Recovery and haulage operators drag disabled vehicles and machinery onto truck decks. They need an industrial worm-gear winch for low mounting, driven by the truck's power take-off. Full pull is rare, and most pulls are under half of it. The rope may leave over or under the drum. One person must be able to free the drum, pull rope off by hand and engage it again. The load must stay put when the drive stops, and come down under control.

The drive shaft runs lengthwise under the deck and meets the winch below its mounting face. The body builder drills the winch's feet on fitting and bolts them to bearers set close beside its ends. The winch lives outdoors in rain, mud and road salt. Users' workshops stock inch screws and pipe fittings.

The maker is a general machine shop with no worm hob and no thread grinder.

| Item | Target or limit |
|---|---|
| Pull, first layer | at least 80 kN |
| Rope | 50 m of 16 mm wire rope, four layers at most |
| Speed, first layer | 6 to 8 m/min at 570 rpm input |
| Drive | 500 N m available; coupling bored 31.75 mm, 6.35 mm key to ASME B17.1 |
| Drum axis above mounting face | 60 mm at most |
| Height above mounting face | 430 mm at most |
| Depth below mounting face | 160 mm at most |
| Size along the truck | 550 mm at most |
| Length of feet across the truck | 1,050 to 1,300 mm |
| Hand force to free or engage the drum, rope slack | 120 N at most |
| Rope movement before the drum drives again, first layer | 150 mm at most |
| Mass | 175 kg at most |
| Volume | 300 a year |

---

**What the pull does inside**

I rate the winch at 89 kN, a tenth above the brief. On a 144.5 mm barrel, 16 mm rope pulls at a radius of 80.25 mm, so the drum needs 89 × 80.25 = 7,140 N m. A 200 mm barrel would bend the rope less, but needs 89 × 108 = 9,610 N m from every piece behind it. I accept nine rope diameters.

The rope can pull close to either flange. At the gear end, the gear housing takes about 89 × (182 + 360)/(232 + 360) = 81 kN. Lowering and free spooling are the other cases.

**Hanging the drum between its feet**

Four layers reach 272.5 mm across, so I make the flanges 308 mm. A drum standing on top of its bearers would have its axis at least 154 mm up, against a limit of 60. So two steel angles run along the winch, 313.8 mm apart, and the flanges turn between them with 2.9 mm to spare each side. The axis lies 54 mm above the feet's undersides. First-layer rope leaving underneath passes 18 mm below them.

Two round housings bolt between the angles with eight 3/4-10 screws. A welded base would do the same, but its pads would need machining after welding. The angles need only a saw and a drill.

The drive arrives from below, so the worm crosses under the drum shaft. Above the shaft it would sit 185 mm over the mounting face.

**A 40:1 gear without a hob**

At 570 rpm, 40:1 gives 570/40 × π × 0.1605 = 7.2 m/min. A 30:1 gear gives 9.6 and a 50:1 gear 5.7, both outside the band.

The centre distance is 130.8 mm and the gear's pitch radius 100.3 mm, so the worm's thrust is 7,140/0.1003 = 71 kN. Two 31307 taper roller bearings carry it, one in each direction. A straight-cut gear would touch the worm only in the middle of its face. I throat the bronze gear instead, and mill each gap along an arc round the worm in the dividing head. The worm is case-hardened and its flanks are polished.

Two keys drive the 60 mm shaft, which runs in three bronze bushings. Torsion alone is 16 × 7,140,000/(π × 60³) = 168 MPa. Bending and the clutch grooves add to it, so the clutch length is induction-hardened.

**Letting the drum go by hand**

A sliding jaw on the shaft would drag against the force at the shaft's surface: 7,140/0.03 = 238 kN at full torque. I lock the drum with four 15.9 mm dowels instead. Each lies in a slot of the clutch body and partly in a shaft groove, held down by two balls under a sliding ring. The grooves meet the dowels at 29°, so with friction of 0.1 each ball takes 59.5 × (tan 29° − 0.2)/2 = 10.5 kN. The ring slides against 84 kN in all, about a third of the jaw's load.

Drawn back 17 mm, the ring lets the balls into reliefs and the grooves push the dowels out. Four dowels engage within 90°, or 126 mm of rope. Three would need 168 mm.

A yoke and lever move the ring. The sliding handle drops into one of two seats in a latch plate, under a rubber boot. Two sprung shoes stop the free drum overrunning.

**Holding the load at the worm**

The worm's lead angle is 4.7°. It holds by itself only if mesh friction exceeds about 0.08, and moving oily teeth can fall below that. A band on the drum would have to hold thousands of newton metres. At the worm, with friction of 0.04, the load drives with only 7,140/40 × tan 2.3°/tan 4.7° = 87 N m.

So a brake sits on the worm's far end. On lowering, two balls climb ramps in a cam plate and clamp a friction disc against a stiff leaf spring. On hauling, they stay in the deep ends and only a light coil spring presses. The cam has one pair of ramps for overwound rope and one for underwound. An adjuster sets the leaf's gap to 0.3 mm.

**Anchoring the rope from either side**

The drum has two tapered pockets, one for each way of winding, in which the rope wedges round an anchor. Both lie at the clutch end under five dead wraps. The middle of the barrel is cored to 100 mm, leaving a 22 mm wall. A full-pull layer squeezes it to 89,000/(16 × 22.25) = 250 MPa on average, which calls for a strong ductile iron.

**Making 300 a year**

Sand castings suit the large shapes, with 1.5° draft, fillets and 3 mm of stock on machined faces. The gear housing is ductile iron, because it takes the worm's thrust and the larger shaft load. The clutch housing and gear cover are aluminium to save mass.

The worm, clutch and brake steels are machined soft, hardened, then ground on their fits. Bearing cap, brake housing and brake cover are turned from aluminium bar. Bushings are turned with press allowance. Flat plates are cut from sheet, friction pieces hot-pressed and the boot moulded.

Bearings, seals, balls, dowels, keys, inch screws and pipe fittings are bought.

**Order of assembly**

The gear is keyed and pressed on the shaft, which goes into the gear housing; the cover closes it. The worm winds in, then its bearings, brake housing and cap. The cap's gasket is picked to give 0.1 mm of end play. The brake is stacked and closed.

Drag shoes, drum and clutch follow along the shaft. The yoke goes into the ring's groove before the clutch housing slides over it. Lever, fittings and angles come last, then the brake is set.

**Check against the brief**

- Pull: to be tested. The torque should suffice, but margins are thin. I estimate 640 MPa in the hardened shaft with the rope at the clutch end. The gear housing's bushing should begin to yield at 1.3 times the rating, and the hub fillet beside it sees about 305 MPa, near the 310 at which the common 65-45-12 iron yields. A crack there could drop the load, so this housing is cast in the drum's grade 100-70-03, which yields at 483 MPa. The clutch balls will bed slightly into dowels and ring. The gear's teeth need running in at part load, and their bending stress at full pull has yet to be worked out. The pocket roofs, 15 mm thick at most, may bed in under full pull through several layers. Before release I must calculate the stress there, and thicken them if it passes the iron's yield.
- Rope: met. Four layers of 23 wraps hold 60 m, or 57 m beyond the dead wraps.
- Speed: met, 7.2 m/min.
- Drive: coupling met, with a 31.75 mm shaft and 6.35 mm key. Torque to be tested: with mesh friction of 0.1 the gear is 43% efficient and needs 7,140/40/0.43 = 415 N m, before bearing and seal drag.
- Drum axis: met, 54 mm.
- Height: met, 384 mm with the handle lifted and upright.
- Depth: met, 143 mm.
- Size along the truck: met, 490 mm from foot to adjuster.
- Feet: met, 1,168 mm as drawn and 1,060 mm once cut to save mass. They aren't sized for a long free span, so they must be bolted close beside the housings.
- Hand force: to be tested. Lifting the handle takes 29 mm × 2.0 N/mm = 58 N from its spring; the boot, which stretches by up to a third, adds to this. Swinging the lever against the clutch springs takes 4 × 36.8 mm × 0.89 N/mm × 52/248 = 27 N at its top, before friction.
- Pulling rope off: to be tested. The drag springs press with 2 × 8 mm × 13 N/mm = 208 N. With friction of 0.3, the shoes hold first-layer rope back by 208 × 0.3 × 85/80.25 = 66 N, before bushing drag.
- Re-engagement: met, 126 mm.
- Holding and lowering: missed underwound, not shown overwound. I estimate 68 N m of brake torque. Worm thrust makes that about 87 overwound and 63 underwound, so it relies on mesh friction of at least 0.04 and 0.05 respectively. The gap must be reset as the disc wears. Overwound it only equals the 87 N m worked out above, with nothing left to stop the load; underwound it falls short, so the brake must be made 87/63 = 1.4 times as strong merely to balance the load, and clearly stronger to stop it with a worn disc or slicker teeth. The leaf's stress, the disc's heat and the load on the worm's input-side bearing, to which the brake adds, have to be worked out anew.
- Mass: missed. I estimate 178 kg without rope and oil, still to be weighed. A comparable winch has 143 kg; the iron drum and gear housing and the heavy angles cost the difference. The angles must be cut to 1,060 mm, which saves 2 × 0.108 × 15 = 3.2 kg, and the drum's flanges thinned as far as the rope's side thrust allows, to leave room for the stronger brake.
- Volume: to be tested. No process needs a worm hob or thread grinder, but 300 gears mean milling 12,000 tooth gaps a year, whose machine time I still have to work out.
- Rain, mud and salt: not shown. Paint, zinc, seals and the boot help, but a 5 mm gap beside the drum's flange lets spray reach the clutch's bare steel. The gap needs a seal, or the steel a coating, and then a salt and mud test.

The model that follows still has the weaker brake and the full weight. Both hold up its release: the first because a load could get away, the second because 175 kg is your limit.

design.py (build123d, millimetres) builds the pieces and their assembly, and ends with product, the parts list, where each made piece names the folder of its shop programs. Part 1 of 2:

FILE: design.py
"""Worm-gear low-mount winch: 89 kN on the first layer of 16 mm rope, 40:1, ball clutch and load brake."""
from functools import cache
from math import acos, asin, atan, cos, degrees, pi, radians, sin, sqrt, tan

from build123d import *


IN = 25.4
# Threads: major diameter, pitch, tap drill, clearance drill
UNC_14, UNC_516, UNC_38 = (6.35, IN / 20, 5.1, 7), (7.94, IN / 18, 6.6, 8.7), (9.53, IN / 16, 8, 10.3)
UNC_12, UNC_58, UNC_34 = (12.7, IN / 13, 10.8, 13), (15.88, IN / 11, 13.5, 17), (19.05, IN / 10, 16.5, 20.5)
UNF_38, UNF_12, UNF_58 = (9.53, IN / 24, 8.5, 10.3), (12.7, IN / 20, 11.5, 13.5), (15.88, IN / 18, 14.5, 16.5)
UNEF_78 = (22.23, IN / 20, 21)
# Pipe threads, ASME B1.20.3: the ports are straight NPSF, in which the fittings' tapers wedge. The tapers are drawn parallel
NPT_18, NPT_38, NPT_12 = (10, IN / 27, 8.9), (16.7, IN / 18, 15), (20.7, IN / 14, 18.5)
PLAY, PRESS, EDGE = 0.1, 0.08, 0.8  # running fit, press fit, chamfer
STOCK, DRAFT, BLEND = 3, 1.5, 3  # castings: machining stock, draft, fillets
GASKET, JOINT = 0.5, 0.45  # hard fibre sheet, and the gap that the tightened screws leave

# Frame. Stations along x count from the middle of the drum, heights from its axis.
ANGLE_L, ANGLE_H, ANGLE_W, ANGLE_T, TOE_R = 46 * IN, 3.5 * IN, 3 * IN, 0.5 * IN, 8  # no root fillet in the stock
ANGLE_DROP, PAD_Y = 54, 156.9
BOLT_MID, BOLT_PITCH = 301, 2.75 * IN
BOLT_X = (BOLT_MID - BOLT_PITCH / 2, BOLT_MID + BOLT_PITCH / 2)
HOUSING_R, RIM_X, HUB_D = 152, 217, 95
PAD_X, PAD_H, PAD_IN, PAD_TOP = (240, 356), 70, 128, 157

# Drum
BARREL_D, FLANGE_D, WIDTH, FLANGE_CONE, FLANGE_X = 144.5, 308, 381, 6, 212
DRUM_END, DRUM_BOSS_D = 221, 222  # raised ends, by which the mill holds it
CORE_D, HOLLOW_D, HOLLOW_X = 66, 100, 86  # a layer at full pull gives 270 MPa in iron of grade 100-70-03
RECESS_D = 104  # takes the hub of the gear housing
POCKET_X, POCKET_R, POCKET_W, POCKET_SPREAD = 140, 47, 20, 45  # both rope pockets lie at the clutch end, under the five dead wraps
POCKET_SECTIONS = ((-65, 71, 30), (-26, 60, 0), (35, 42, 0))  # station, width, and the roof's rise, which blunts its lip
OUTLET_L, OUTLET_SECTIONS = 48, ((50, 10), (75, 60))  # radius and width of the rope's outlet, which both pockets share
POCKET_TURN, ANCHOR_D, ANCHOR_ROOT, ANCHOR_T, ANCHOR_AT, ROPE = 53, 46, 24, 18, 10.3, 16

PULL, INPUT_TORQUE = 89000, 500000  # N on the first layer; N mm from the power take-off
TORQUE = PULL * (BARREL_D + ROPE) / 2

# Worm drive
MODULE, TEETH, CENTRES, PRESSURE, BACKLASH = 5, 40, 130.8, 20, 0.5
WORM_PD, THICKEN = 60.92, 1  # the bronze teeth are thickened at the cost of the hardened thread
LEAD_ANGLE = asin(MODULE / WORM_PD)
LEAD, GEAR_R = pi * MODULE / cos(LEAD_ANGLE), CENTRES - WORM_PD / 2
WORM_X, GEAR_FACE, GEAR_HUB, GEAR_HUB_D, GEAR_RIM_D, GEAR_WEB = 304.5, 50, 73, 112, 160, 12
GEAR_OD, THROAT_R = 216, WORM_PD / 2 - MODULE
WRAP_R, WRAP_SKEW = 44, 0.25  # a tooth gap's arc round the worm, and the twist that suits it to the thread
WORM_OD, WORM_ROOT, WORM_NECK, THREAD_L, GROOVE_W = WORM_PD + 2 * MODULE, WORM_PD - 2.5 * MODULE, 47, 96, 3.4 + THICKEN
GROOVE_START = -4.25 * LEAD
# Taper roller bearings 31307, face to face: static safety 1.6 under the rated thrust of 71 kN
BEARING_ID, BEARING_OD, BEARING_W, CUP_W, CONE_W, CONTACT, SEAT_L = 35, 80, 22.75, 15, 21, 29, 18
INPUT_D, INPUT_Y, FRONT_Y = 1.25 * IN, -208, -132  # input: 1-1/4 in shaft with a 1/4 in square key, ASME B17.1
REAR_Y = 89  # the worm ends at its rear bearing to fit the lathe, and the brake hub plugs into it
SHANK_AF, SHANK_L, SHANK_HOLE, SHANK_TAP = 0.75 * IN, 25, (19.5, 31), (51, 56)  # a hexagon socket, with chip room and a thread below it
KEY, KEY_L, INPUT_KEY_Y = 0.25 * IN, 1.5 * IN, -182
GEAR_KEY, GEAR_KEY_L = 0.625 * IN, 2.75 * IN

# Drum shaft and bushings
SHAFT_D, BUSH_D, BUSH_L, COLLAR_D, COLLAR_T, BUSH_SHANK, THRUST_T = 60, 72, 63.5, 88, 5, 55, 3
BUSH_BORE = SHAFT_D + PRESS  # it closes to the shaft's size when the bushing is pressed in
END_PLAY, SPIGOT_L, OILWAY_D, OILWAY_AT, GREASE_X = 0.3, 12.7, 4, 8, 190
ORING_CORD, ORING_D, ORING_W, ORING_AT = 2.5, 64, 3.3, 8
LEAD_IN, RUN_OUT, OILWAY_SINK = (0.7, 2.5), 20, 6  # every edge of the shaft that a seal ring must climb is ramped
SEAT_IN_X = WORM_X - GEAR_HUB / 2 - THRUST_T - COLLAR_T
SEAT_OUT_X = WORM_X + GEAR_HUB / 2 + END_PLAY + COLLAR_T
SEAT_DRUM_X = SEAT_IN_X - BUSH_SHANK - END_PLAY - COLLAR_T
GEAR_END = SEAT_OUT_X + BUSH_SHANK

# Gear housing and cover
FACE_X, COVER_D, COVER_T, COVER_PCD = 368, 300, 18, 256
COVER_X = FACE_X + JOINT
TUBE_D, TUBE_Y, TUBE_PCD, CAP_T = 124, 140, 102, 14
CAP_NOSE = TUBE_Y + JOINT + FRONT_Y - PLAY  # the bearings' end play; the cap's gasket is picked from 0.25 to 0.8 thick to give it
VENT_BOSS_D, LEVEL_AT, LEVEL_SPOT, DRAIN_Y, DRAIN_DIP = 38, (-48, -58), (32, 1.5), 103, 30
WALL, SKIRT, ROOM_R, BACK_X, RING_T, OPENING_D, REGISTER_L, RIB_T, RIB_H = 9, 6, 143, 240, 10, 224, 7, 8, 14
COVER_BOSS, FRAME_BOSS_Y = (31, 26), 113  # bosses keep the tapped holes blind, and the oil in
SUMP_D, SUMP_END, CHANNEL_D = 104, 114, 20
SEAL_D, SEAL_W, SLEEVE_ID = 2 * IN, 0.25 * IN, 67
DRAG_R, DRAG_D, DRAG_BOSS_D, DRAG_X = 85, 25, 38, (224, 270)
SHOE_L, SHIM_T, DRAG_SPRING = 14, 3.04, (22, 2.5, 4, 20, 28)  # springs: outside, wire, coils, fitted, free
DRAG_FLOOR = DRUM_END + SHOE_L + SHIM_T + DRAG_SPRING[3]
DRAG_DEPTH = DRAG_FLOOR - DRAG_X[0] - 0.3 * (DRAG_D - DRAG_SPRING[0])  # the spring seats in the drill's cone

# Load brake
BRAKE_OD, BRAKE_ID, BRAKE_PCD, BRAKE_FLOOR, BRAKE_END, SCALLOP_D = 132, 100, 116, 152, 208, 0.625 * IN
DISC_D, PILOT_D, CAM_T, DISC_T, RETAINER_T = 96, 25, 10, 0.25 * IN, 9.4
BRAKE_HUB_D, HUB_NECK, HUB_Y, HUB_T, HUB_SINK = 86, 34, 154, 10, (15, 10)
CAM_RECESS = (66, 1)  # keeps the rubbing ring far out
BRAKE_BALL, RAMP_R, RAMP_DEPTH, RAMP_RISE, RAMP_ARC = 0.5 * IN, 30, 4.5, 1.2, 55
RAMPS = [(0, RAMP_ARC), (180, RAMP_ARC), (90 + RAMP_ARC, -RAMP_ARC), (270 + RAMP_ARC, -RAMP_ARC)]  # deep end and rising arc: overwound pair, underwound pair
MARK_D, MARK_DEPTH = 3, 0.4
MARKS = [(19 * cos(radians(a)), 19 * sin(radians(a))) for a in (28, 208, 110, 126, 290, 306)]  # one dimple by the first pair, two by the second
LEAF_L, LEAF_W, LEAF_T, LEAF_R, LEAF_GAP, PIN_R, NOTCH_R = 84, 44, 7.94, 275, 0.3, 30, 29
LID_T, LID_BOSS_D, LID_BOSS_H, LID_POCKET_D, BRAKE_SPRING = 12, 36, 24, 22, (20, 1.6, 3, 14, 22)
CAM_Y = HUB_Y + HUB_T + BRAKE_BALL - 2 * RAMP_DEPTH
RETAINER_Y = CAM_Y + CAM_T + DISC_T
HUB_END = RETAINER_Y + RETAINER_T - 2
LEAF_ARC = LEAF_L / (LEAF_R + LEAF_T / 2)
CROWN_Y = RETAINER_Y + RETAINER_T + LEAF_R * (1 - cos(LEAF_ARC / 2)) + LEAF_T
LID_Y = BRAKE_END + JOINT
LID_POCKET = CROWN_Y + BRAKE_SPRING[3] - LID_Y
AXIS_Z = CENTRES + BRAKE_OD / 2

# Clutch. The ball rows and the fork's groove count from the face of its flange toward -x
CLUTCH_PCD, CLUTCH_FLANGE_D, CLUTCH_FLANGE_T, SLEEVE_D = 196, 222, 13, 113.7
DOWEL_D, DOWEL_L, DOWEL_R, DOWEL_LIFT, BALL_D, BALL_ROWS = 0.625 * IN, 3 * IN, 33, 5.2, 0.625 * IN, (22, 54)
RING_D, RING_L, RING_GAP, RELIEF_D, RELIEF_L, LAND, RAMP_ANGLE = 166, 62, 18.3, 124.8, 23, 4, 40
FORK_AT, FORK_W, FORK_ROOT, BALL_HOLE = 25, 15, 150, 41 / 64 * IN
SPRING_PCD, SPRING_HOLE, SPRING_DEPTH, GUIDE_D, GUIDE_L = 144, 13.5, 26, 0.25 * IN, 1.125 * IN
CLUTCH_SPRING = (12.5, 1.1, 11, RING_GAP + SPRING_DEPTH, 64)
PLATE_T, PLATE_PCD = 4.76, 90
CLIP_D, CLIP_T, CLIP_GROOVE, CLIP_BACK, CLIP_LUG = 57, 2, 2.15, 5.8, 7.4  # retaining ring and groove, DIN 471 for a shaft of 60
SPACER_T, HUB_GAP = 5, 2.5  # the gap to the housing takes up the frame screws' play
CLUTCH_L = CLUTCH_FLANGE_T + RING_L + RING_GAP
RING_X, PLATE_X = -DRUM_END - CLUTCH_FLANGE_T, -DRUM_END - CLUTCH_L
CLIP_X = PLATE_X - PLATE_T - SPACER_T - PLAY - CLIP_T
BUSH_X = CLIP_X - HUB_GAP
CLUTCH_END = BUSH_X - BUSH_L
DOWEL_X = (PLATE_X - DRUM_END - SPIGOT_L) / 2

# Clutch housing and shifter. Lengths on the lever count from its pivot.
CLUTCH_BACK, CLUTCH_PARTING, CLUTCH_WALL, STEP_Y, STEP_Z = -372, -298, 10, 150, 69
CLUTCH_TAPER = 7  # inside, the wall thickens toward the back, where the risers stand
PIVOT_Z, LEAN, SWING = 52, 14, 19
PIVOT_X = RING_X - FORK_AT - PIVOT_Z * sin(radians(LEAN))
TRAVEL = PIVOT_Z * (sin(radians(LEAN)) + sin(radians(SWING - LEAN)))
YOKE_T, YOKE_IN, YOKE_ARM, YOKE_ARCH, YOKE_CORNER, YOKE_TOP, YOKE_BOSS, YOKE_TIP = 19.05, 86, 14, 94, 28, 74, 34, 12
PIVOT_BOSS_D, PIVOT_BOSS_Y, SLOT_W, WELL_D, WELL_DEPTH = 28, YOKE_IN + YOKE_ARM + 2, 20, 28, 12
LATCH_X, LATCH_L, LATCH_W, LATCH_T, LATCH_LIP, LATCH_HOLES = -295, 106, 78, 6.35, 3, (80, 54)
LATCH_SEAT, LATCH_WAIST, LATCH_SLOT, LATCH_SPREAD = 24.8, 17, 12, (-0.6, 1.4)  # the seats are spread, to leave 0.5 of play at the waist
STEM_D, STEM_TOP, STEM_THREAD, TOMMY, LIFT = 15.5, 182, 20, (5, 150), 15
HANDLE_D, HANDLE_FOOT, HANDLE_TOP, KNOB_D, KNOB_H = IN, 100, 248, 31.5, 15
NOSE_D, NOSE_L = 22, 23  # the nose passes right through the latch plate, so that its flank bears and a push can't cam it out
HANDLE_BORE, WEB_T, POST_NECK, POST_D, POST_HEAD, POST_HEAD_D = UNEF_78[2], 6, 10, 13, 4, 18.8
PLUG_L, PLUG_RELIEF, PLUG_NECK, PLUG_RECESS, KNOB_TAP = 13, 3, 20.5, (11, 8), 16  # the knob screws in with medium thread lock, over the post screw's head
HANDLE_SPRING = (17.5, 1.6, 8, 42, 56)
POST_L = WEB_T + HANDLE_SPRING[3] + POST_HEAD
BOOT_WALL, BOOT_H, BOOT_LIP, BOOT_FOOT, BOOT_BORE = 1.2, 14, 2, 122, 24  # its neck is stretched on the handle
FOLDS, BOOT_NECK = [(36, 11, 2.2), (21.5, 16, 1), (35.5, 22.5, 2.2), (17.5, 29.5, 1), (29.5, 36, 2.2)], (43, 48)  # radius, height and round of crests and valleys

# Bought parts
PIPE_L, REDUCER_H, FITTING_L, PLUG_THREAD, PLUG_SINK = 13, 9, 7, 10.4, 2
HEX, SOCKET, PATCH = "hex head cap screw, grade 5", "socket head cap screw, alloy steel", ", with locking patch"
# name: thread, length in inches, kind
SCREWS = {
    "Frame screw": (UNC_34, 1.75, HEX), "Cover screw": (UNC_58, 1.375, HEX + PATCH), "Cap screw": (UNC_38, 1.25, HEX),
    "Brake housing screw": (UNC_38, 1, SOCKET + PATCH), "Brake cover screw": (UNC_516, 1, HEX),
    "Brake pin screw": (UNF_38, 1.375, "hex head cap screw, grade 8" + PATCH), "Adjusting screw": (UNF_12, 1.75, HEX),
    "Clutch screw": (UNF_58, 1.25, HEX + PATCH), "Plate screw": (UNC_14, 0.75, HEX + PATCH), "Yoke screw": (UNC_38, 1, SOCKET),
    "Pivot screw": (UNC_12, 2.5, SOCKET + PATCH), "Latch screw": (UNC_516, 0.75, HEX + PATCH), "Post screw": (UNC_14, 2.5, SOCKET + PATCH),
    "Hub screw": (UNC_38, 5.5, SOCKET + PATCH)}
# name: outside, bore, thickness, as sold
WASHERS = {
    "Frame lock washer": (32.2, 19.4, 4.8, "3/4 spring lock washer"), "Cap lock washer": (17.3, 9.8, 2.4, "3/8 spring lock washer"),
    "Brake lock washer": (14.9, 8.2, 2, "5/16 spring lock washer"), "Sealing washer": (16, 9.7, 1.5, "3/8 aluminium sealing washer"),
    "Thread seal": (25.4, 12.7, 3, "1/2 thread seal washer")}
SPRINGS = {"Clutch spring": CLUTCH_SPRING, "Drag spring": DRAG_SPRING, "Brake spring": BRAKE_SPRING, "Handle spring": HANDLE_SPRING}


def circle_of(count, diameter, start=0):
    return [tuple(p.position)[:2] for p in PolarLocations(diameter / 2, count, start).local_locations]


COVER_HOLES, CLUTCH_HOLES, DRUM_HOLES = circle_of(8, COVER_PCD), circle_of(8, CLUTCH_PCD), circle_of(8, CLUTCH_PCD, -POCKET_TURN)
TUBE_HOLES, LID_HOLES = circle_of(6, TUBE_PCD, 30), circle_of(4, BRAKE_PCD, 45)
PLATE_HOLES, SPRING_HOLES = circle_of(4, PLATE_PCD, 45), circle_of(4, SPRING_PCD, 45)
PIN_HOLES, DRAG_HOLES = circle_of(2, 2 * PIN_R), circle_of(2, 2 * DRAG_R)
LATCH_SCREWS = [(i * LATCH_HOLES[0] / 2, j * LATCH_HOLES[1] / 2) for i in (-1, 1) for j in (-1, 1)]
SIDES, QUARTERS = (-1, 1), (0, 90, 180, 270)
# Tapped holes: depth of the thread, depth of the drill
FRAME_TAP, COVER_TAP, TUBE_TAP, LID_TAP, PLATE_TAP = (31, 35), (19.6, 23.2), (17, 20), (18, 22), (18, 22)
STEM_TAP, YOKE_TAP, PIPE_TAP = (16, 20), (24, 36), (20, 24)


def on_drum(x, way=1):
    """A place on the drum's axis; its z points along x."""
    return Plane((x, 0, 0), x_dir=(0, 1, 0), z_dir=(way, 0, 0)).location


def on_side(x, y, z, way):
    """A place whose z points along y."""
    return Plane((x, y, z), x_dir=(1, 0, 0), z_dir=(0, way, 0)).location


def on_worm(y, way=1):
    return on_side(WORM_X, y, -CENTRES, way)


def on_lever(height):
    return Pos(PIVOT_X, 0, PIVOT_Z) * Rot(0, -LEAN, 0) * Pos(0, 0, height)


def lever_x(z, swung):
    """Where the lever's axis passes the height z."""
    return PIVOT_X + (z - PIVOT_Z) * tan(radians(swung - LEAN))


DRAIN = on_worm(DRAIN_Y) * Rot(0, 0, DRAIN_DIP) * Rot(0, 90, 0) * Pos(0, 0, TUBE_D / 2)
NIPPLE = Pos(CLUTCH_END + OILWAY_AT, 0, -HUB_D / 2) * Rot(180, 0, 0)
INPUT_SEAT = Rot(0, 0, -90) * Pos(sqrt(INPUT_D ** 2 - KEY ** 2) / 2, 0, INPUT_KEY_Y) * Rot(0, 90, 0)  # level with the keyseat's edges
POCKETS = [Rot(0, 0, s * POCKET_SPREAD - 90) * Pos(POCKET_R, 0, -POCKET_X) * Rot(s * 90, 0, 0) for s in SIDES]  # for overwound and underwound rope, which leaves along z
WELL_X = [lever_x(PAD_TOP, swung) for swung in (0, SWING)]
SLOT_X = [lever_x(PAD_TOP - WELL_DEPTH, s) + k * (STEM_D / 2 / cos(radians(s - LEAN)) + 0.03) for s, k in ((0, -1), (SWING, 1))]


def spin(points, mode=Mode.ADD):
    """Revolves a half section of (radius, height) or (radius, height, fillet) about z, at the current locations."""
    with BuildSketch(Plane.XZ) as section:
        Polygon(*[p[:2] for p in points], align=None)
        for r, z, size in (p for p in points if len(p) == 3):
            fillet(section.vertices().sort_by_distance((r, z, 0))[0], size)
    add(revolve(section.sketch, Axis.Z, mode=Mode.PRIVATE), mode=mode)


def rod(d, z0, z1, mode=Mode.ADD):
    spin([(0, z0), (d / 2, z0), (d / 2, z1), (0, z1)], mode)


def drill(d, depth):
    """A drilled hole with its point, down from the current locations."""
    spin([(0, 1), (d / 2, 1), (d / 2, -depth), (0, -depth - 0.3 * d)], Mode.SUBTRACT)


def tap(thread, depths):
    drill(thread[2], depths[1])
    rod(thread[0], -depths[0], 1, Mode.SUBTRACT)


def broken(r, z0, z1, edge=EDGE):
    """A turned diameter from z0 up to z1, with both edges chamfered; a negative edge gives a bore's."""
    return [(r - edge, z0), (r, z0 + abs(edge)), (r, z1 - abs(edge)), (r - edge, z1)]


def keyway(width, length):
    """An end-milled seat for a square key, whose middle is at the current locations; it lies along x."""
    with BuildSketch(Plane.XY.offset(-width / 2)) as seat:
        SlotCenterToCenter(length, width)
    add(extrude(seat.sketch, 2 * width, mode=Mode.PRIVATE), mode=Mode.SUBTRACT)


def pad(parting, ends, y, z):
    """A cast block between two y and two z, drafted from the parting toward both its ends in x."""
    with BuildSketch(Plane.YZ.offset(parting)) as root:
        with Locations((sum(y) / 2, sum(z) / 2)):
            RectangleRounded(abs(y[1] - y[0]), z[1] - z[0], 2)
    for x in ends:
        extrude(root.sketch, x - parting, taper=DRAFT)


def lean_in(length):
    return abs(length) * tan(radians(DRAFT))


# ---- Frame and drum

def make_angle():
    with BuildPart() as angle:
        with BuildSketch(Plane.YZ) as section:
            Polygon((0, 0), (ANGLE_W, 0), (ANGLE_W, ANGLE_T), (ANGLE_T, ANGLE_T), (ANGLE_T, ANGLE_H), (0, ANGLE_H), align=None)
            fillet([section.vertices().sort_by_distance(p)[0] for p in ((ANGLE_W, ANGLE_T, 0), (ANGLE_T, ANGLE_H, 0))], TOE_R)
        extrude(amount=ANGLE_L / 2, both=True)
        with Locations(*[on_side(s * x, 0, ANGLE_DROP, -1) for s in SIDES for x in BOLT_X]):
            Hole(UNC_34[3] / 2)
    return angle.part


def both_ends(half):
    return [(r, -z, *blend) for r, z, *blend in reversed(half)] + half


def drum_cores():
    """The hollow of the barrel, and the two tapered pockets with their outlet; in one of them the rope wedges round its anchor."""
    with BuildPart() as hollow:
        half = [(HOLLOW_D / 2, HOLLOW_X - (HOLLOW_D - CORE_D) / 2, 10), (CORE_D / 2, HOLLOW_X, 10), (CORE_D / 2, DRUM_END), (0, DRUM_END)]
        spin(both_ends(half))
    with BuildPart() as pocket:
        for z, width, rise in POCKET_SECTIONS:
            with BuildSketch(Plane.XY.offset(z)), Locations((rise / 2, 0)):
                RectangleRounded(POCKET_W + rise, width, 4)
        loft(ruled=True)
    with BuildPart() as pockets:
        for r, width in OUTLET_SECTIONS:
            with BuildSketch(Plane.XZ.offset(r)), Locations((0, -POCKET_X)):
                RectangleRounded(width, OUTLET_L, 4)
        loft()
        with Locations(*POCKETS):
            add(pocket.part)
    return hollow.part, pockets.part


def drum_form():
    with BuildPart() as form:
        spin(both_ends([(BARREL_D / 2, WIDTH / 2, BLEND), (FLANGE_D / 2, WIDTH / 2 + FLANGE_CONE, 2), (FLANGE_D / 2, FLANGE_X),
                        (DRUM_BOSS_D / 2, FLANGE_X), (DRUM_BOSS_D / 2, DRUM_END), (0, DRUM_END)]))
    return form.part


def make_drum():
    with BuildPart() as drum:
        add(drum_form())
        add(drum_cores(), mode=Mode.SUBTRACT)
        rod(RECESS_D, SEAT_DRUM_X, DRUM_END, Mode.SUBTRACT)
        rod(BUSH_D, SEAT_DRUM_X - BUSH_SHANK - 2, DRUM_END, Mode.SUBTRACT)
        rod(BUSH_D, -DRUM_END, -DRUM_END + BUSH_L - SPIGOT_L, Mode.SUBTRACT)
        with Locations(*DRUM_HOLES):
            rod(UNF_58[0], -DRUM_END, 10 - WIDTH / 2, Mode.SUBTRACT)
    return drum.part

def make_rope_anchor():
    with BuildPart() as anchor:
        rod(ANCHOR_D, -ANCHOR_T / 2, ANCHOR_T / 2)
        with BuildSketch(Plane.XZ):
            with Locations((ANCHOR_D / 2, 0)):
                SlotOverall(ANCHOR_D - ANCHOR_ROOT, ROPE)
        revolve(axis=Axis.Z, mode=Mode.SUBTRACT)
    return anchor.part

def shaft_outline():
    """Radius and station, as ground: journal, ring groove, the gear's seat, journal."""
    r, seat, (step, ramp) = (SHAFT_D - PLAY) / 2, (SHAFT_D + PRESS) / 2, LEAD_IN
    wall, near, far = CLIP_X + CLIP_GROOVE, WORM_X - GEAR_HUB / 2, WORM_X + GEAR_HUB / 2
    return [(r - step, CLUTCH_END), (r, CLUTCH_END + ramp), (r, CLIP_X), (CLIP_D / 2, CLIP_X), (CLIP_D / 2, wall), (r - step, wall), (r, wall + ramp),
            (r, near), (seat, near), (seat, far - ramp), (r, far), (r, GEAR_END - ramp), (r - step, GEAR_END)]


def make_drum_shaft():
    """Bar bought at 32 HRC, and induction-hardened along the clutch, where the rated pull gives 640 MPa."""
    r, length = DOWEL_D / 2, CLUTCH_L - SPIGOT_L
    with BuildPart() as groove:
        with BuildLine():
            Polyline((0, 0, -length / 2), (0, 0, length / 2), (3 * r * tan(radians(RUN_OUT)), 0, length / 2 + 3 * r))
        with BuildSketch(Plane.XY.offset(-length / 2)):
            Circle(r)
        sweep(transition=Transition.ROUND)
        with Locations((0, 0, -length / 2)):
            Sphere(r, arc_size2=0, align=None)
    with BuildPart() as shaft:
        spin([(0, CLUTCH_END), *shaft_outline(), (0, GEAR_END)])
        with Locations(*[Rot(0, 0, a) * Pos(SHAFT_D / 2, 0, WORM_X) * Rot(0, 90, 0) for a in (0, 180)]):
            keyway(GEAR_KEY, GEAR_KEY_L)
        with Locations((0, 0, DOWEL_X)), PolarLocations(DOWEL_R - PLAY, 4):
            add(groove.part, mode=Mode.SUBTRACT)
        for end, flip in ((GEAR_END, 0), (CLUTCH_END, 180)):  # grease runs from each end to a drum bushing
            with Locations(Pos(0, 0, end) * Rot(flip, 0, 0)):
                tap(NPT_12, (PIPE_TAP[0], abs(end) - GREASE_X + OILWAY_D))
        with Locations(*[Rot(0, 0, 45) * Pos(SHAFT_D / 2, 0, s * GREASE_X) * Rot(0, 90, 0) for s in SIDES]):
            CounterSinkHole(OILWAY_D / 2, OILWAY_SINK / 2, SHAFT_D / 2 - OILWAY_D, 90)
    return shaft.part


def make_plain_bushing():
    with BuildPart() as bushing:
        spin(broken((BUSH_D + PRESS) / 2, 0, BUSH_L) + broken(BUSH_BORE / 2, 0, BUSH_L, -EDGE)[::-1])
        with Locations(Pos(BUSH_D / 2, 0, OILWAY_AT) * Rot(0, 90, 0)):
            drill(OILWAY_D, BUSH_D - SHAFT_D)
    return bushing.part


def make_drum_bushing():
    with BuildPart() as bushing:
        spin(broken((BUSH_D + PRESS) / 2, -BUSH_SHANK, 0)[:2] + [((BUSH_D + PRESS) / 2, 0), (COLLAR_D / 2, 0)]
             + broken(COLLAR_D / 2, 0, COLLAR_T)[2:] + broken(BUSH_BORE / 2, -BUSH_SHANK, COLLAR_T, -EDGE)[::-1])
    return bushing.part


def make_sealed_bushing():
    with BuildPart() as bushing:
        add(make_drum_bushing())
        rod(ORING_D, ORING_AT - BUSH_SHANK - ORING_W / 2, ORING_AT - BUSH_SHANK + ORING_W / 2, Mode.SUBTRACT)
    return bushing.part


def ring(outside, inside, thickness, holes=(), hole_d=0):
    """A flat ring or disc on z = 0, with or without a circle of holes."""
    with BuildPart() as flat:
        with BuildSketch():
            Circle(outside / 2)
            if inside:
                Circle(inside / 2, mode=Mode.SUBTRACT)
            if holes:
                with Locations(*holes):
                    Circle(hole_d / 2, mode=Mode.SUBTRACT)
        extrude(amount=thickness)
    return flat.part


def make_thrust_washer():
    return ring(COLLAR_D, SHAFT_D + 3 * PLAY, THRUST_T)


def make_drag_shoe():
    r = DRAG_D / 2 - 2 * PLAY
    with BuildPart() as shoe:
        spin([(0, 0), (r, 0), (r - lean_in(SHOE_L), SHOE_L, EDGE), (0, SHOE_L)])
    return shoe.part


def make_drag_spacer():
    return ring(DRAG_D - 0.6, 0, SHIM_T)


# ---- Gearbox

@cache
def gear_housing_form():
    """The outside as cast. It parts on the worm's axis."""
    hub_x, face = SEAT_IN_X - BUSH_SHANK + 1, FACE_X + STOCK
    rim_r, hub_r = HOUSING_R - lean_in(WORM_X - RIM_X), HUB_D / 2
    with BuildPart() as form:
        with Locations(on_drum(0)):
            spin([(0, hub_x), (hub_r, hub_x, 2), (hub_r + 1, BACK_X, 5), (rim_r - SKIRT - 1, BACK_X, 5), (rim_r - SKIRT, RIM_X, 2),
                  (rim_r, RIM_X, 2), (HOUSING_R, WORM_X), (HOUSING_R - lean_in(face - WORM_X), face), (0, face)])
            with Locations(*DRAG_HOLES):
                spin([(0, DRAG_X[0]), (DRAG_BOSS_D / 2, DRAG_X[0], 2), (DRAG_BOSS_D / 2 + 1, BACK_X + 1), (0, BACK_X + 1)])
        with Locations(on_worm(0)):
            rod(TUBE_D, -TUBE_Y - STOCK, TUBE_Y + STOCK)
        for side in SIDES:
            pad(WORM_X, (PAD_X[0] + 4, PAD_X[1]), (side * (PAD_IN + 8), side * (PAD_Y + STOCK + 0.5)), (-PAD_H / 2, PAD_H / 2))
        with Locations((WORM_X, 0, 0)):
            rod(VENT_BOSS_D, HOUSING_R - WALL, PAD_TOP + STOCK)
    return form.part


@cache
def gear_housing_room():
    """What the core forms: the gear's chamber, the worm's bore and the sump."""
    back, front, inner = BACK_X + WALL, FACE_X - RING_T, ROOM_R
    mouth, seat = OPENING_D / 2 - STOCK, BEARING_OD / 2 - STOCK
    front_seat, rear_seat = FRONT_Y + SEAT_L, REAR_Y - SEAT_L
    with BuildPart() as room:
        with Locations(on_drum(0)):
            spin([(0, SEAT_IN_X + STOCK), (HUB_D / 2, SEAT_IN_X + STOCK, 2), (HUB_D / 2 + 1, back, 5), (inner, back, 8),
                  (inner, front, 5), (0, front)])
            with Locations(*DRAG_HOLES):
                spin([(0, back - 1), (DRAG_BOSS_D / 2, back - 1), (DRAG_BOSS_D / 2 - 1, DRAG_X[1], 4), (0, DRAG_X[1])], Mode.SUBTRACT)
            with Locations((0, 0, back + RIB_H / 2 - 1)), PolarLocations((HUB_D / 2 + inner) / 2, 4, 45):
                Box(inner - HUB_D / 2 + 6, RIB_T, RIB_H, mode=Mode.SUBTRACT)
        with Locations(*[on_side(x, s * FRAME_BOSS_Y, 0, s) for s in SIDES for x in BOLT_X]):
            spin([(0, 0), (UNC_34[0] - 1, 0, 6), (UNC_34[0] + 2, 35), (0, 35)], Mode.SUBTRACT)
        with Locations(on_worm(0)):
            rod(TUBE_D, -TUBE_Y, front_seat, Mode.SUBTRACT)
            rod(TUBE_D, rear_seat, TUBE_Y, Mode.SUBTRACT)
            spin([(0, -TUBE_Y - STOCK), (seat, -TUBE_Y - STOCK), (seat, front_seat), (SUMP_D / 2, front_seat, 5), (SUMP_D / 2, rear_seat, 5),
                  (seat, rear_seat), (seat, REAR_Y + 4), (SUMP_D / 2, REAR_Y + 4, 5), (SUMP_D / 2, SUMP_END, 5), (seat, SUMP_END),
                  (seat, TUBE_Y + STOCK), (0, TUBE_Y + STOCK)])
            with PolarLocations((SUMP_D - CHANNEL_D) / 2 - 1, 1, DRAIN_DIP):  # oil passes the rear bearing to the drain
                rod(CHANNEL_D, 0, DRAIN_Y)
        with BuildSketch(Plane(on_drum(FACE_X))):
            with PolarLocations((COVER_PCD / 2 + ROOM_R) / 2, 8):
                SlotCenterToCenter(ROOM_R - COVER_PCD / 2, COVER_BOSS[0])
        extrude(amount=-COVER_BOSS[1], mode=Mode.SUBTRACT)
        with Locations(on_drum(0)):
            rod(2 * mouth, DRAG_X[1] + 2, FACE_X + STOCK)
            rod(OPENING_D, DRAG_X[1] + 2, WORM_X + GEAR_FACE / 2 + 8)
            rod(CORE_D, SEAT_IN_X - BUSH_SHANK + 1, DRAG_X[1])
    return room.part


def make_gear_housing():
    with BuildPart() as housing:
        add(gear_housing_form())
        add(gear_housing_room(), mode=Mode.SUBTRACT)
        with Locations(on_drum(0)):
            rod(2 * HOUSING_R, FACE_X, FACE_X + 10, Mode.SUBTRACT)
            rod(OPENING_D, FACE_X - RING_T - 1, FACE_X, Mode.SUBTRACT)
            rod(HUB_D + 5, SEAT_IN_X, SEAT_IN_X + 10, Mode.SUBTRACT)
            rod(BUSH_D, 0, SEAT_IN_X, Mode.SUBTRACT)
        with Locations(on_drum(DRAG_X[0], -1)), Locations(*DRAG_HOLES):
            drill(DRAG_D, DRAG_DEPTH)
        with Locations(on_drum(FACE_X)), Locations(*COVER_HOLES):
            rod(UNC_58[2], -COVER_TAP[1], 0, Mode.SUBTRACT)  # flat-bottomed, for the worm passes under the lowest
            rod(UNC_58[0], -COVER_TAP[0], 0, Mode.SUBTRACT)
        for side, bearing in ((-1, -FRONT_Y), (1, REAR_Y)):
            with Locations(on_worm(side * TUBE_Y, side)):
                rod(TUBE_D + 4, 0, 10, Mode.SUBTRACT)
                rod(BEARING_OD, bearing - SEAT_L - 1 - TUBE_Y, 0, Mode.SUBTRACT)
                with Locations(*TUBE_HOLES):
                    tap(UNC_38, TUBE_TAP)
            split(bisect_by=Plane(on_side(0, side * PAD_Y, 0, side)), keep=Keep.BOTTOM)
            with Locations(*[on_side(x, side * PAD_Y, 0, side) for x in BOLT_X]):
                tap(UNC_34, FRAME_TAP)
        split(bisect_by=Plane.XY.offset(PAD_TOP), keep=Keep.BOTTOM)
        with Locations((WORM_X, 0, PAD_TOP)):
            tap(NPT_12, PIPE_TAP)
        with Locations(DRAIN):
            tap(NPT_38, PIPE_TAP)
    return housing.part


@cache
def gear_cover_form():
    """As cast: dished and ribbed inside. Its z = 0 is the joint face."""
    hub_in, hub_out, web = SEAT_OUT_X - COVER_X - STOCK, GEAR_END - COVER_X + STOCK, COVER_T - WALL - 1
    r, lip, hub = COVER_D / 2, OPENING_D / 2, HUB_D / 2
    with BuildPart() as form:
        spin([(0, hub_in), (hub - 1, hub_in, 2), (hub, web, 5), (lip - 14, web, 5), (lip - 13, -REGISTER_L - STOCK, 2),
              (lip + STOCK - 0.5, -REGISTER_L - STOCK), (lip + STOCK, -STOCK, 2), (r + STOCK - 0.5, -STOCK), (r + STOCK, COVER_T / 2), (r + STOCK - 0.5, COVER_T + STOCK),
              (hub + STOCK + 0.5, COVER_T + STOCK, 2), (hub + STOCK, hub_out), (0, hub_out)])
        with BuildSketch(Plane.XY.offset(web + 1)) as ribs:
            with PolarLocations((hub + lip - 14) / 2, 6, 20):
                Rectangle(lip - hub - 6, RIB_T)
        extrude(amount=-RIB_H, taper=DRAFT)
    return form.part


def make_gear_cover():
    with BuildPart() as cover:
        add(gear_cover_form())
        r, hub_out, lip = COVER_D, GEAR_END - COVER_X, (OPENING_D - PLAY) / 2
        spin([(0, hub_out), (HUB_D / 2, hub_out), (HUB_D / 2, COVER_T), (r, COVER_T), (r, 50), (0, 50)], Mode.SUBTRACT)
        rod(HUB_D + 5, -50, SEAT_OUT_X - COVER_X, Mode.SUBTRACT)
        spin([(lip - 20, -REGISTER_L), (lip, -REGISTER_L), (lip, 0), (r, 0), (r, -20), (lip - 20, -20)], Mode.SUBTRACT)
        rod(COVER_D, -50, 50, Mode.INTERSECT)
        Hole(BUSH_D / 2)
        with Locations(*COVER_HOLES):
            Hole(UNC_58[3] / 2)
        with Locations((*LEVEL_AT, COVER_T)):
            CounterBoreHole(NPT_38[0] / 2, LEVEL_SPOT[0] / 2, LEVEL_SPOT[1])
    return cover.part


def make_cover_gasket():
    return ring(COVER_D - 2, OPENING_D + 1, GASKET, COVER_HOLES, UNC_58[3])


def make_worm_gasket():
    return ring(TUBE_D, BEARING_OD + 1, GASKET, TUBE_HOLES, UNC_38[3])


def gear_blank(stock=0):
    """Rim, web and hub; with stock, as cast."""
    bore, hub, rim, end, face = SHAFT_D / 2 - stock, GEAR_HUB_D / 2, GEAR_RIM_D / 2, GEAR_HUB / 2 + stock, GEAR_FACE / 2 + stock
    half = [(bore, end)] if stock else broken(bore, 0, end, -EDGE)[2:]
    half += [(hub - lean_in(stock), end), (hub + lean_in((GEAR_HUB - GEAR_WEB) / 2), GEAR_WEB / 2, 6), (rim - lean_in((GEAR_FACE - GEAR_WEB) / 2), GEAR_WEB / 2, 6),
             (rim + lean_in(stock), face), (GEAR_OD / 2 + stock, face)]
    with BuildPart() as blank:
        spin(half + [(GEAR_OD / 2 + stock + lean_in(stock * 10), 0)] * bool(stock) + [(r, -z, *f) for r, z, *f in reversed(half)])
    return blank.part


def tooth_gap():
    """From tip to tip: two involutes, and a full round root that clears the edges of the worm's crest."""
    pressure = atan(tan(radians(PRESSURE)) / cos(LEAD_ANGLE))
    base, root = GEAR_R * cos(pressure), GEAR_R - 1.3 * MODULE
    involute = lambda a: tan(a) - a
    half_gap = lambda r: (pi * MODULE / 2 + BACKLASH - THICKEN) / (2 * GEAR_R) - involute(pressure) + involute(acos(base / r))
    flank = [(r * cos(half_gap(r)), r * sin(half_gap(r))) for r in (GEAR_R + MODULE * k for k in (-0.85, -0.4, 0, 0.7, 1.4))]
    with BuildLine() as gap:
        left, right = [Spline(*[(x, s * y, s * y * WRAP_SKEW) for x, y in flank]) for s in SIDES]
        Spline(left @ 0, (root, 0, 0), right @ 0, tangents=(-(left % 0), right % 0), tangent_scalars=(1.2, 1.2))
    return gap.wire()


def wrap(z):
    """How far a tooth gap has risen at z from the middle of the face."""
    return Vector(WRAP_R - sqrt(WRAP_R ** 2 - z ** 2), 0, z)


def make_worm_gear():
    # Throated, so that the teeth wrap the worm and bear across the face. They are milled in the dividing head, for want of a worm hob
    section, reach = Face(tooth_gap().close()), GEAR_FACE / 2 + 4
    with BuildPart() as cutter:
        loft([Pos(wrap(reach * k / 4)) * section for k in range(-4, 5)])
    with BuildPart() as gear:
        add(gear_blank())
        Torus(CENTRES, THROAT_R, mode=Mode.SUBTRACT)
        with PolarLocations(0, TEETH):
            add(cutter.part, rotation=(-degrees(LEAD_ANGLE), 0, 0), mode=Mode.SUBTRACT)
        Box(SHAFT_D + GEAR_KEY + 2 * PLAY, GEAR_KEY, 2 * GEAR_HUB, mode=Mode.SUBTRACT)
    return gear.part


def worm_blank(stock=0):
    """As turned; with stock on the journals, before grinding. Its z is the winch's y."""
    seat, shaft, neck, tip, end = (BEARING_ID + 0.02) / 2 + stock, INPUT_D / 2 + stock, WORM_NECK / 2, WORM_OD / 2, THREAD_L / 2
    with BuildPart() as blank:
        spin([(0, INPUT_Y), *broken(shaft, INPUT_Y, 0)[:2], (shaft, FRONT_Y), *broken(seat, FRONT_Y, 0)[:2], (seat, FRONT_Y + BEARING_W),
              (neck, FRONT_Y + BEARING_W), (neck, -end), (tip, 4 - end), (tip, end - 4), (neck, end), (neck, REAR_Y - BEARING_W),
              (seat, REAR_Y - BEARING_W), *broken(seat, 0, REAR_Y)[2:], (0, REAR_Y)])
        with Locations((0, 0, REAR_Y)):
            drill(*SHANK_HOLE)
            tap(UNC_38, SHANK_TAP)
    return blank.part


def make_worm():
    # Its flanks are case-hardened and then polished, for want of a thread grinder
    depth = (WORM_OD - WORM_ROOT) / 2 + 1
    flare = GROOVE_W / 2 + depth * tan(radians(PRESSURE))
    with BuildPart() as turn:
        with BuildLine():
            Helix(LEAD, LEAD, WORM_ROOT / 2)
        with BuildSketch(Plane.XZ):
            with Locations((WORM_ROOT / 2, 0)):
                Polygon((0, -GROOVE_W / 2), (depth, -flare), (depth, flare), (0, GROOVE_W / 2), align=None)
        sweep(is_frenet=True)
    with BuildPart() as worm:
        add(worm_blank())
        for k in range(8):
            with Locations((0, 0, GROOVE_START + k * LEAD)):
                add(turn.part, mode=Mode.SUBTRACT)
        with Locations(INPUT_SEAT):
            keyway(KEY, KEY_L)
        socket(SHANK_AF, REAR_Y - SHANK_L - 1, REAR_Y)
    return worm.part


def make_bearing_cap():
    """Its z = 0 is the joint face; the spigot bears on the outer ring."""
    nose, spigot = CAP_NOSE, (BEARING_OD - PLAY) / 2
    with BuildPart() as cap:
        spin([(SLEEVE_ID / 2, -nose), *broken(spigot, -nose, 0)[:2], (spigot, 0), (TUBE_D / 2, 0), *broken(TUBE_D / 2, 0, CAP_T)[2:],
              (INPUT_D / 2 + 0.5, CAP_T), (INPUT_D / 2 + 0.5, SEAL_W), (SEAL_D / 2, SEAL_W), (SEAL_D / 2, -2), (SLEEVE_ID / 2, -2)])
        with Locations(*TUBE_HOLES):
            Hole(UNC_38[3] / 2)
    return cap.part


# ---- Load brake. On lowering the balls climb the cam's ramps, close the adjuster's gap, and clamp the disc against the leaf.
# The adjuster is set to give 68 to 75 N m at the worm.

def make_brake_housing():
    """Its z is the winch's y."""
    joint, spigot = TUBE_Y + JOINT, (BEARING_OD - PLAY) / 2
    with BuildPart() as housing:
        spin([(SLEEVE_ID / 2, REAR_Y), *broken(spigot, REAR_Y, 0)[:2], (spigot, joint), *broken(BRAKE_OD / 2, joint, BRAKE_END),
              (BRAKE_ID / 2, BRAKE_END), (BRAKE_ID / 2, BRAKE_FLOOR), (SLEEVE_ID / 2, BRAKE_FLOOR)])
        with Locations(*TUBE_HOLES):
            rod(SCALLOP_D, BRAKE_FLOOR, BRAKE_END, Mode.SUBTRACT)
            rod(UNC_38[3], joint, BRAKE_END, Mode.SUBTRACT)
        with Locations((0, 0, BRAKE_END)), Locations(*LID_HOLES):
            tap(UNC_516, LID_TAP)
    return housing.part


def tracks(face, arcs, rise):
    """Ball tracks in a face that looks up."""
    z = face + BRAKE_BALL / 2 - RAMP_DEPTH
    for start, turn in arcs:
        with BuildPart(mode=Mode.PRIVATE) as track:
            with BuildLine():
                arc = Helix(rise * 360 / RAMP_ARC, rise, RAMP_R, center=(0, 0, z), lefthand=turn < 0) if rise else CenterArc((0, 0, z), RAMP_R, 0, turn)
            with BuildSketch(Plane(arc @ 0, z_dir=arc % 0)):
                Circle(BRAKE_BALL / 2)
            sweep(is_frenet=True)
        with Locations(Rot(0, 0, start)):
            add(track.part, mode=Mode.SUBTRACT)
            with Locations(arc @ 0, arc @ 1):
                Sphere(BRAKE_BALL / 2 + 0.02, mode=Mode.SUBTRACT)

def brake_hub_blank(stock=0):
    """As turned; with stock on the pilot, before grinding. Its z is the winch's y. One screw draws its shoulder against the worm's end."""
    shank, pilot, tip, hole, seat = 0.56 * SHANK_AF, PILOT_D / 2 - 1.5 * PLAY + stock, REAR_Y - SHANK_L, UNC_38[3] / 2, HUB_END - HUB_SINK[1]
    with BuildPart() as blank:
        spin([(hole, tip), *broken(shank, tip, 0)[:2], (shank, REAR_Y), (HUB_NECK / 2, REAR_Y), (HUB_NECK / 2, HUB_Y, 3), *broken(BRAKE_HUB_D / 2, HUB_Y, HUB_Y + HUB_T),
              (pilot, HUB_Y + HUB_T, 1), *broken(pilot, 0, HUB_END)[2:], (HUB_SINK[0] / 2, HUB_END), (HUB_SINK[0] / 2, seat), (hole, seat)])
    return blank.part

def make_brake_hub():
    """Its two tracks are level, so that it suits either pair of the cam's ramps."""
    with BuildPart() as hub:
        add(brake_hub_blank())
        tracks(HUB_Y + HUB_T, RAMPS[:2], 0)
        with BuildSketch(Plane.XY.offset(REAR_Y)):
            Circle(HUB_NECK)
            RegularPolygon(SHANK_AF / 2 - PLAY, 6, major_radius=False, mode=Mode.SUBTRACT)
        extrude(amount=-SHANK_L, mode=Mode.SUBTRACT)
    return hub.part


def cam_blank(stock=0):
    with BuildPart() as blank:
        floor = CAM_RECESS[1] - CAM_T
        spin(broken(DISC_D / 2, -CAM_T - stock, 0) + broken(PILOT_D / 2, floor, 0, -EDGE)[::-1] + [(CAM_RECESS[0] / 2, floor), (CAM_RECESS[0] / 2, -CAM_T - stock)])
    return blank.part


def make_cam_plate():
    with BuildPart() as cam:
        add(cam_blank())
        tracks(0, RAMPS, RAMP_RISE)
        with Locations(*MARKS):
            drill(MARK_D, MARK_DEPTH)
    return cam.part


def make_brake_disc():
    with BuildPart() as disc:
        spin([(PILOT_D / 2, 0), (DISC_D / 2, 0), (DISC_D / 2 - lean_in(DISC_T), DISC_T), (PILOT_D / 2 + lean_in(DISC_T), DISC_T)])
    return disc.part


def make_brake_retainer():
    return ring(DISC_D, PILOT_D + 0.5, RETAINER_T, PIN_HOLES, UNF_38[3])


def leaf_outline():
    """The leaf in the flat, notched for the two pins."""
    with BuildSketch() as outline:
        Rectangle(LEAF_L, LEAF_W)
        with Locations(*[(s * LEAF_L / 2, 0) for s in SIDES]):
            SlotCenterToCenter(LEAF_L - 2 * NOTCH_R, UNF_38[3], mode=Mode.SUBTRACT)
    return outline.sketch


def make_leaf_spring():
    """Its crown is at z = 0."""
    with BuildPart() as leaf:
        with BuildSketch(Plane.XZ):
            with Locations((0, -LEAF_R - LEAF_T)):
                Circle(LEAF_R + LEAF_T)
                Circle(LEAF_R, mode=Mode.SUBTRACT)
                Polygon((0, 0), *[(s * 2 * LEAF_R * tan(LEAF_ARC / 2), 2 * LEAF_R) for s in (1, -1)], align=None, mode=Mode.INTERSECT)
        extrude(amount=LEAF_W / 2, both=True)
        for s in SIDES:
            with BuildSketch(Plane(Pos(0, 0, -LEAF_R - LEAF_T) * Rot(0, s * degrees(LEAF_ARC * NOTCH_R / LEAF_L), 0) * Pos(0, 0, LEAF_R))):
                with Locations((s * LEAF_L / 4, 0)):
                    SlotCenterToCenter(LEAF_L / 2, UNF_38[3])
            extrude(amount=LEAF_W, both=True, mode=Mode.SUBTRACT)
    return leaf.part


def make_brake_cover():
    with BuildPart() as cover:
        spin([(0, 0), *broken(BRAKE_OD / 2, 0, LID_T), (LID_BOSS_D / 2, LID_T), *broken(LID_BOSS_D / 2, 0, LID_BOSS_H)[2:], (0, LID_BOSS_H)])
        rod(LID_POCKET_D, 0, LID_POCKET, Mode.SUBTRACT)
        Hole(UNF_12[0] / 2)
        with Locations(*LID_HOLES):
            Hole(UNC_516[3] / 2)
        with Locations(*PIN_HOLES):
            Hole(UNF_38[0] / 2)
    return cover.part


def make_brake_gasket():
    return ring(BRAKE_OD, BRAKE_ID, GASKET, LID_HOLES, UNC_516[3])


# ---- Clutch. The grooves' edges meet the dowels at 29 degrees, which cams them out when free, up to a friction of 0.26.
# The rated pull puts 10 kN on each greased ball. They don't roll under it, and bed a few hundredths into dowel and ring.

def clutch_blank(stock=0):
    """As turned; with stock on the sleeve, before grinding."""
    sleeve = SLEEVE_D / 2 - PLAY + stock
    with BuildPart() as blank:
        spin([*broken(CLUTCH_FLANGE_D / 2, 0, CLUTCH_FLANGE_T), (sleeve, CLUTCH_FLANGE_T), *broken(sleeve, 0, CLUTCH_L)[2:],
              (SHAFT_D / 2 + 2 * PLAY, CLUTCH_L), (SHAFT_D / 2 + 2 * PLAY, SPIGOT_L + END_PLAY), (BUSH_D / 2 + 2 * PLAY, SPIGOT_L + END_PLAY), (BUSH_D / 2 + 2 * PLAY, 0)])
    return blank.part


def dowel_slots():
    with BuildSketch() as cross:
        for angle in (0, 90):
            Rectangle(2 * (DOWEL_R + DOWEL_LIFT) + DOWEL_D, DOWEL_D + 3 * PLAY, rotation=angle)
    return cross.sketch


def make_clutch_body():
    with BuildPart() as body:
        add(clutch_blank())
        extrude(dowel_slots(), CLUTCH_L, mode=Mode.SUBTRACT)
        with Locations(*[Rot(0, 0, a) * Pos(SLEEVE_D / 2, 0, CLUTCH_FLANGE_T + z) * Rot(0, 90, 0) for a in QUARTERS for z in BALL_ROWS]):
            drill(BALL_HOLE, SLEEVE_D / 2 - DOWEL_R)
        with Locations(*CLUTCH_HOLES):
            Hole(UNF_58[3] / 2)
        with Locations((0, 0, CLUTCH_L)), Locations(*PLATE_HOLES):
            tap(UNC_14, PLATE_TAP)
    return body.part


def ring_blank(stock=0):
    """Two lands stand over the balls; a ramp leads from each into a relief."""
    bore, relief = SLEEVE_D / 2 - stock, RELIEF_D / 2
    near, far = (z - LAND for z in BALL_ROWS)
    ramp = (RELIEF_D - SLEEVE_D) / 2 / tan(radians(RAMP_ANGLE))
    with BuildPart() as blank:
        spin([*broken(RING_D / 2, 0, RING_L), *broken(bore, 0, RING_L, -EDGE)[:1:-1], (bore, far), (relief, far - ramp), (relief, far - RELIEF_L),
              (bore, far - RELIEF_L), (bore, near), (relief, near - ramp), (relief, 0)])
        spin([(r / 2, FORK_AT + s * FORK_W / 2) for r, s in ((FORK_ROOT, -1), (RING_D, -1), (RING_D, 1), (FORK_ROOT, 1))], Mode.SUBTRACT)
    return blank.part


def make_locking_ring():
    with BuildPart() as lock:
        add(ring_blank())
        with Locations(*SPRING_HOLES):
            rod(SPRING_HOLE, RING_L - SPRING_DEPTH, RING_L, Mode.SUBTRACT)
    return lock.part


def clutch_plate_blank():
    return ring(RING_D, SHAFT_D + 1, PLATE_T, PLATE_HOLES, UNC_14[3])


def make_clutch_plate():
    with BuildPart() as plate:
        add(clutch_plate_blank())
        with Locations(*SPRING_HOLES):
            Hole(GUIDE_D / 2)
    return plate.part


def make_clutch_spacer():
    return ring(BUSH_D, SHAFT_D + 3 * PLAY, SPACER_T)


@cache
def clutch_housing_form():
    """The outside as cast. It parts across its middle."""
    radius = lambda x: HOUSING_R - lean_in(x - CLUTCH_PARTING)
    hub_x, ends = CLUTCH_END - 1, [-x for x in PAD_X]
    with BuildPart() as form:
        with Locations(on_drum(0)):
            spin([(0, hub_x), (HUB_D / 2 - 0.3, hub_x, 2), (HUB_D / 2 + 0.3, CLUTCH_BACK, BLEND), (radius(CLUTCH_BACK), CLUTCH_BACK, 5),
                  (HOUSING_R, CLUTCH_PARTING), (radius(-RIM_X), -RIM_X, 2), (0, -RIM_X)])
        for side in SIDES:
            pad(CLUTCH_PARTING, ends, (side * PAD_IN, side * (PAD_Y + STOCK + 0.5)), (-PAD_H / 2, PAD_H / 2))
            pad(CLUTCH_PARTING, ends, (side * PAD_IN, side * (STEP_Y + STOCK + 0.5)), (0, STEP_Z))
        half = LATCH_W / 2 - LATCH_LIP
        pad(CLUTCH_PARTING, [LATCH_X + s * (LATCH_L / 2 - LATCH_LIP) for s in SIDES], (-half, half), (PAD_IN, PAD_TOP + STOCK + 0.5))
    return form.part


@cache
def clutch_housing_room():
    inner, back = ROOM_R, CLUTCH_BACK + CLUTCH_WALL
    with BuildPart() as room:
        with Locations(on_drum(0)):
            spin([(0, CLUTCH_END - 1), (CORE_D / 2, CLUTCH_END - 1), (CORE_D / 2, BUSH_X + STOCK), (HUB_D / 2, BUSH_X + STOCK, 2), (HUB_D / 2 + 1, back, 6),
                  (inner - CLUTCH_TAPER, back, 8), (inner, -RIM_X), (0, -RIM_X)])
        with Locations(*[on_side(-x, s * PAD_IN, 0, s) for s in SIDES for x in BOLT_X]):
            spin([(0, 0), (UNC_34[0], 0, 3), (UNC_34[0] + 2, 20), (0, 20)], Mode.SUBTRACT)
        with Locations(*[on_side(PIVOT_X, s * PIVOT_BOSS_Y, PIVOT_Z, s) for s in SIDES]):
            spin([(0, 0), (PIVOT_BOSS_D / 2 - 1, 0, 2), (PIVOT_BOSS_D / 2, 40), (0, 40)], Mode.SUBTRACT)
    return room.part


def make_clutch_housing():
    with BuildPart() as housing:
        add(clutch_housing_form())
        add(clutch_housing_room(), mode=Mode.SUBTRACT)
        with Locations(on_drum(0)):
            rod(HUB_D + 5, BUSH_X, BUSH_X + 10, Mode.SUBTRACT)
            rod(BUSH_D, CLUTCH_END - 10, BUSH_X, Mode.SUBTRACT)
        for side in SIDES:
            split(bisect_by=Plane(on_side(0, side * PAD_Y, 0, side)), keep=Keep.BOTTOM)
            with Locations((CLUTCH_PARTING, side * (STEP_Y + 10), PAD_H)):
                Box(-CLUTCH_BACK / 2, 20, PAD_H, mode=Mode.SUBTRACT)
            with Locations(*[on_side(-x, side * PAD_Y, 0, side) for x in BOLT_X]):
                rod(UNC_34[0], PAD_IN - PAD_Y, 0, Mode.SUBTRACT)
            with Locations(on_side(PIVOT_X, side * STEP_Y, PIVOT_Z, side)):
                rod(UNC_12[0], YOKE_IN - STEP_Y, 0, Mode.SUBTRACT)
        split(bisect_by=Plane.XY.offset(PAD_TOP), keep=Keep.BOTTOM)
        with BuildSketch(Plane.XY.offset(PAD_TOP)):  # the slot's ends stop the lever
            with Locations((sum(SLOT_X) / 2, 0)):
                SlotOverall(SLOT_X[1] - SLOT_X[0], SLOT_W)
        extrude(amount=PAD_IN - PAD_TOP, mode=Mode.SUBTRACT)
        with BuildSketch(Plane.XY.offset(PAD_TOP)):  # room for the latched handle
            with Locations((sum(WELL_X) / 2, 0)):
                SlotCenterToCenter(WELL_X[1] - WELL_X[0], WELL_D)
        extrude(amount=-WELL_DEPTH, mode=Mode.SUBTRACT)
        with Locations((LATCH_X, 0, PAD_TOP)), Locations(*LATCH_SCREWS):
            rod(UNC_516[0], PAD_IN - PAD_TOP, 0, Mode.SUBTRACT)
        with Locations(NIPPLE):
            rod(NPT_18[0], (SHAFT_D - HUB_D) / 2, 2, Mode.SUBTRACT)
    return housing.part


# ---- Shifter

def yoke_outline():
    """Across the winch, about the pivot. The arms run straight past it, so that the screws bear in their whole width."""
    with BuildSketch() as outline:
        for grow, mode in ((YOKE_ARM, Mode.ADD), (0, Mode.SUBTRACT)):
            with Locations((0, -PIVOT_Z)):
                RectangleRounded(2 * (YOKE_IN + grow), 2 * (YOKE_ARCH + grow), YOKE_CORNER + grow, mode=mode)
        split(bisect_by=Plane.XZ.offset(PIVOT_Z + YOKE_TIP), keep=Keep.BOTTOM)
        with Locations((0, YOKE_TOP)):
            Rectangle(YOKE_BOSS, YOKE_TOP + PIVOT_Z - YOKE_ARCH, align=(Align.CENTER, Align.MAX))
    return outline.sketch

def make_yoke():
    with BuildPart() as yoke:
        extrude(Plane.YZ * yoke_outline(), YOKE_T / 2, both=True)
        with Locations(on_side(0, 0, 0, 1)):
            Hole(UNC_12[3] / 2)
        with Locations(on_side(0, 0, -PIVOT_Z, 1)):
            Hole(UNC_38[3] / 2)
        rod(UNF_12[0], 0, YOKE_TOP, Mode.SUBTRACT)
    return yoke.part
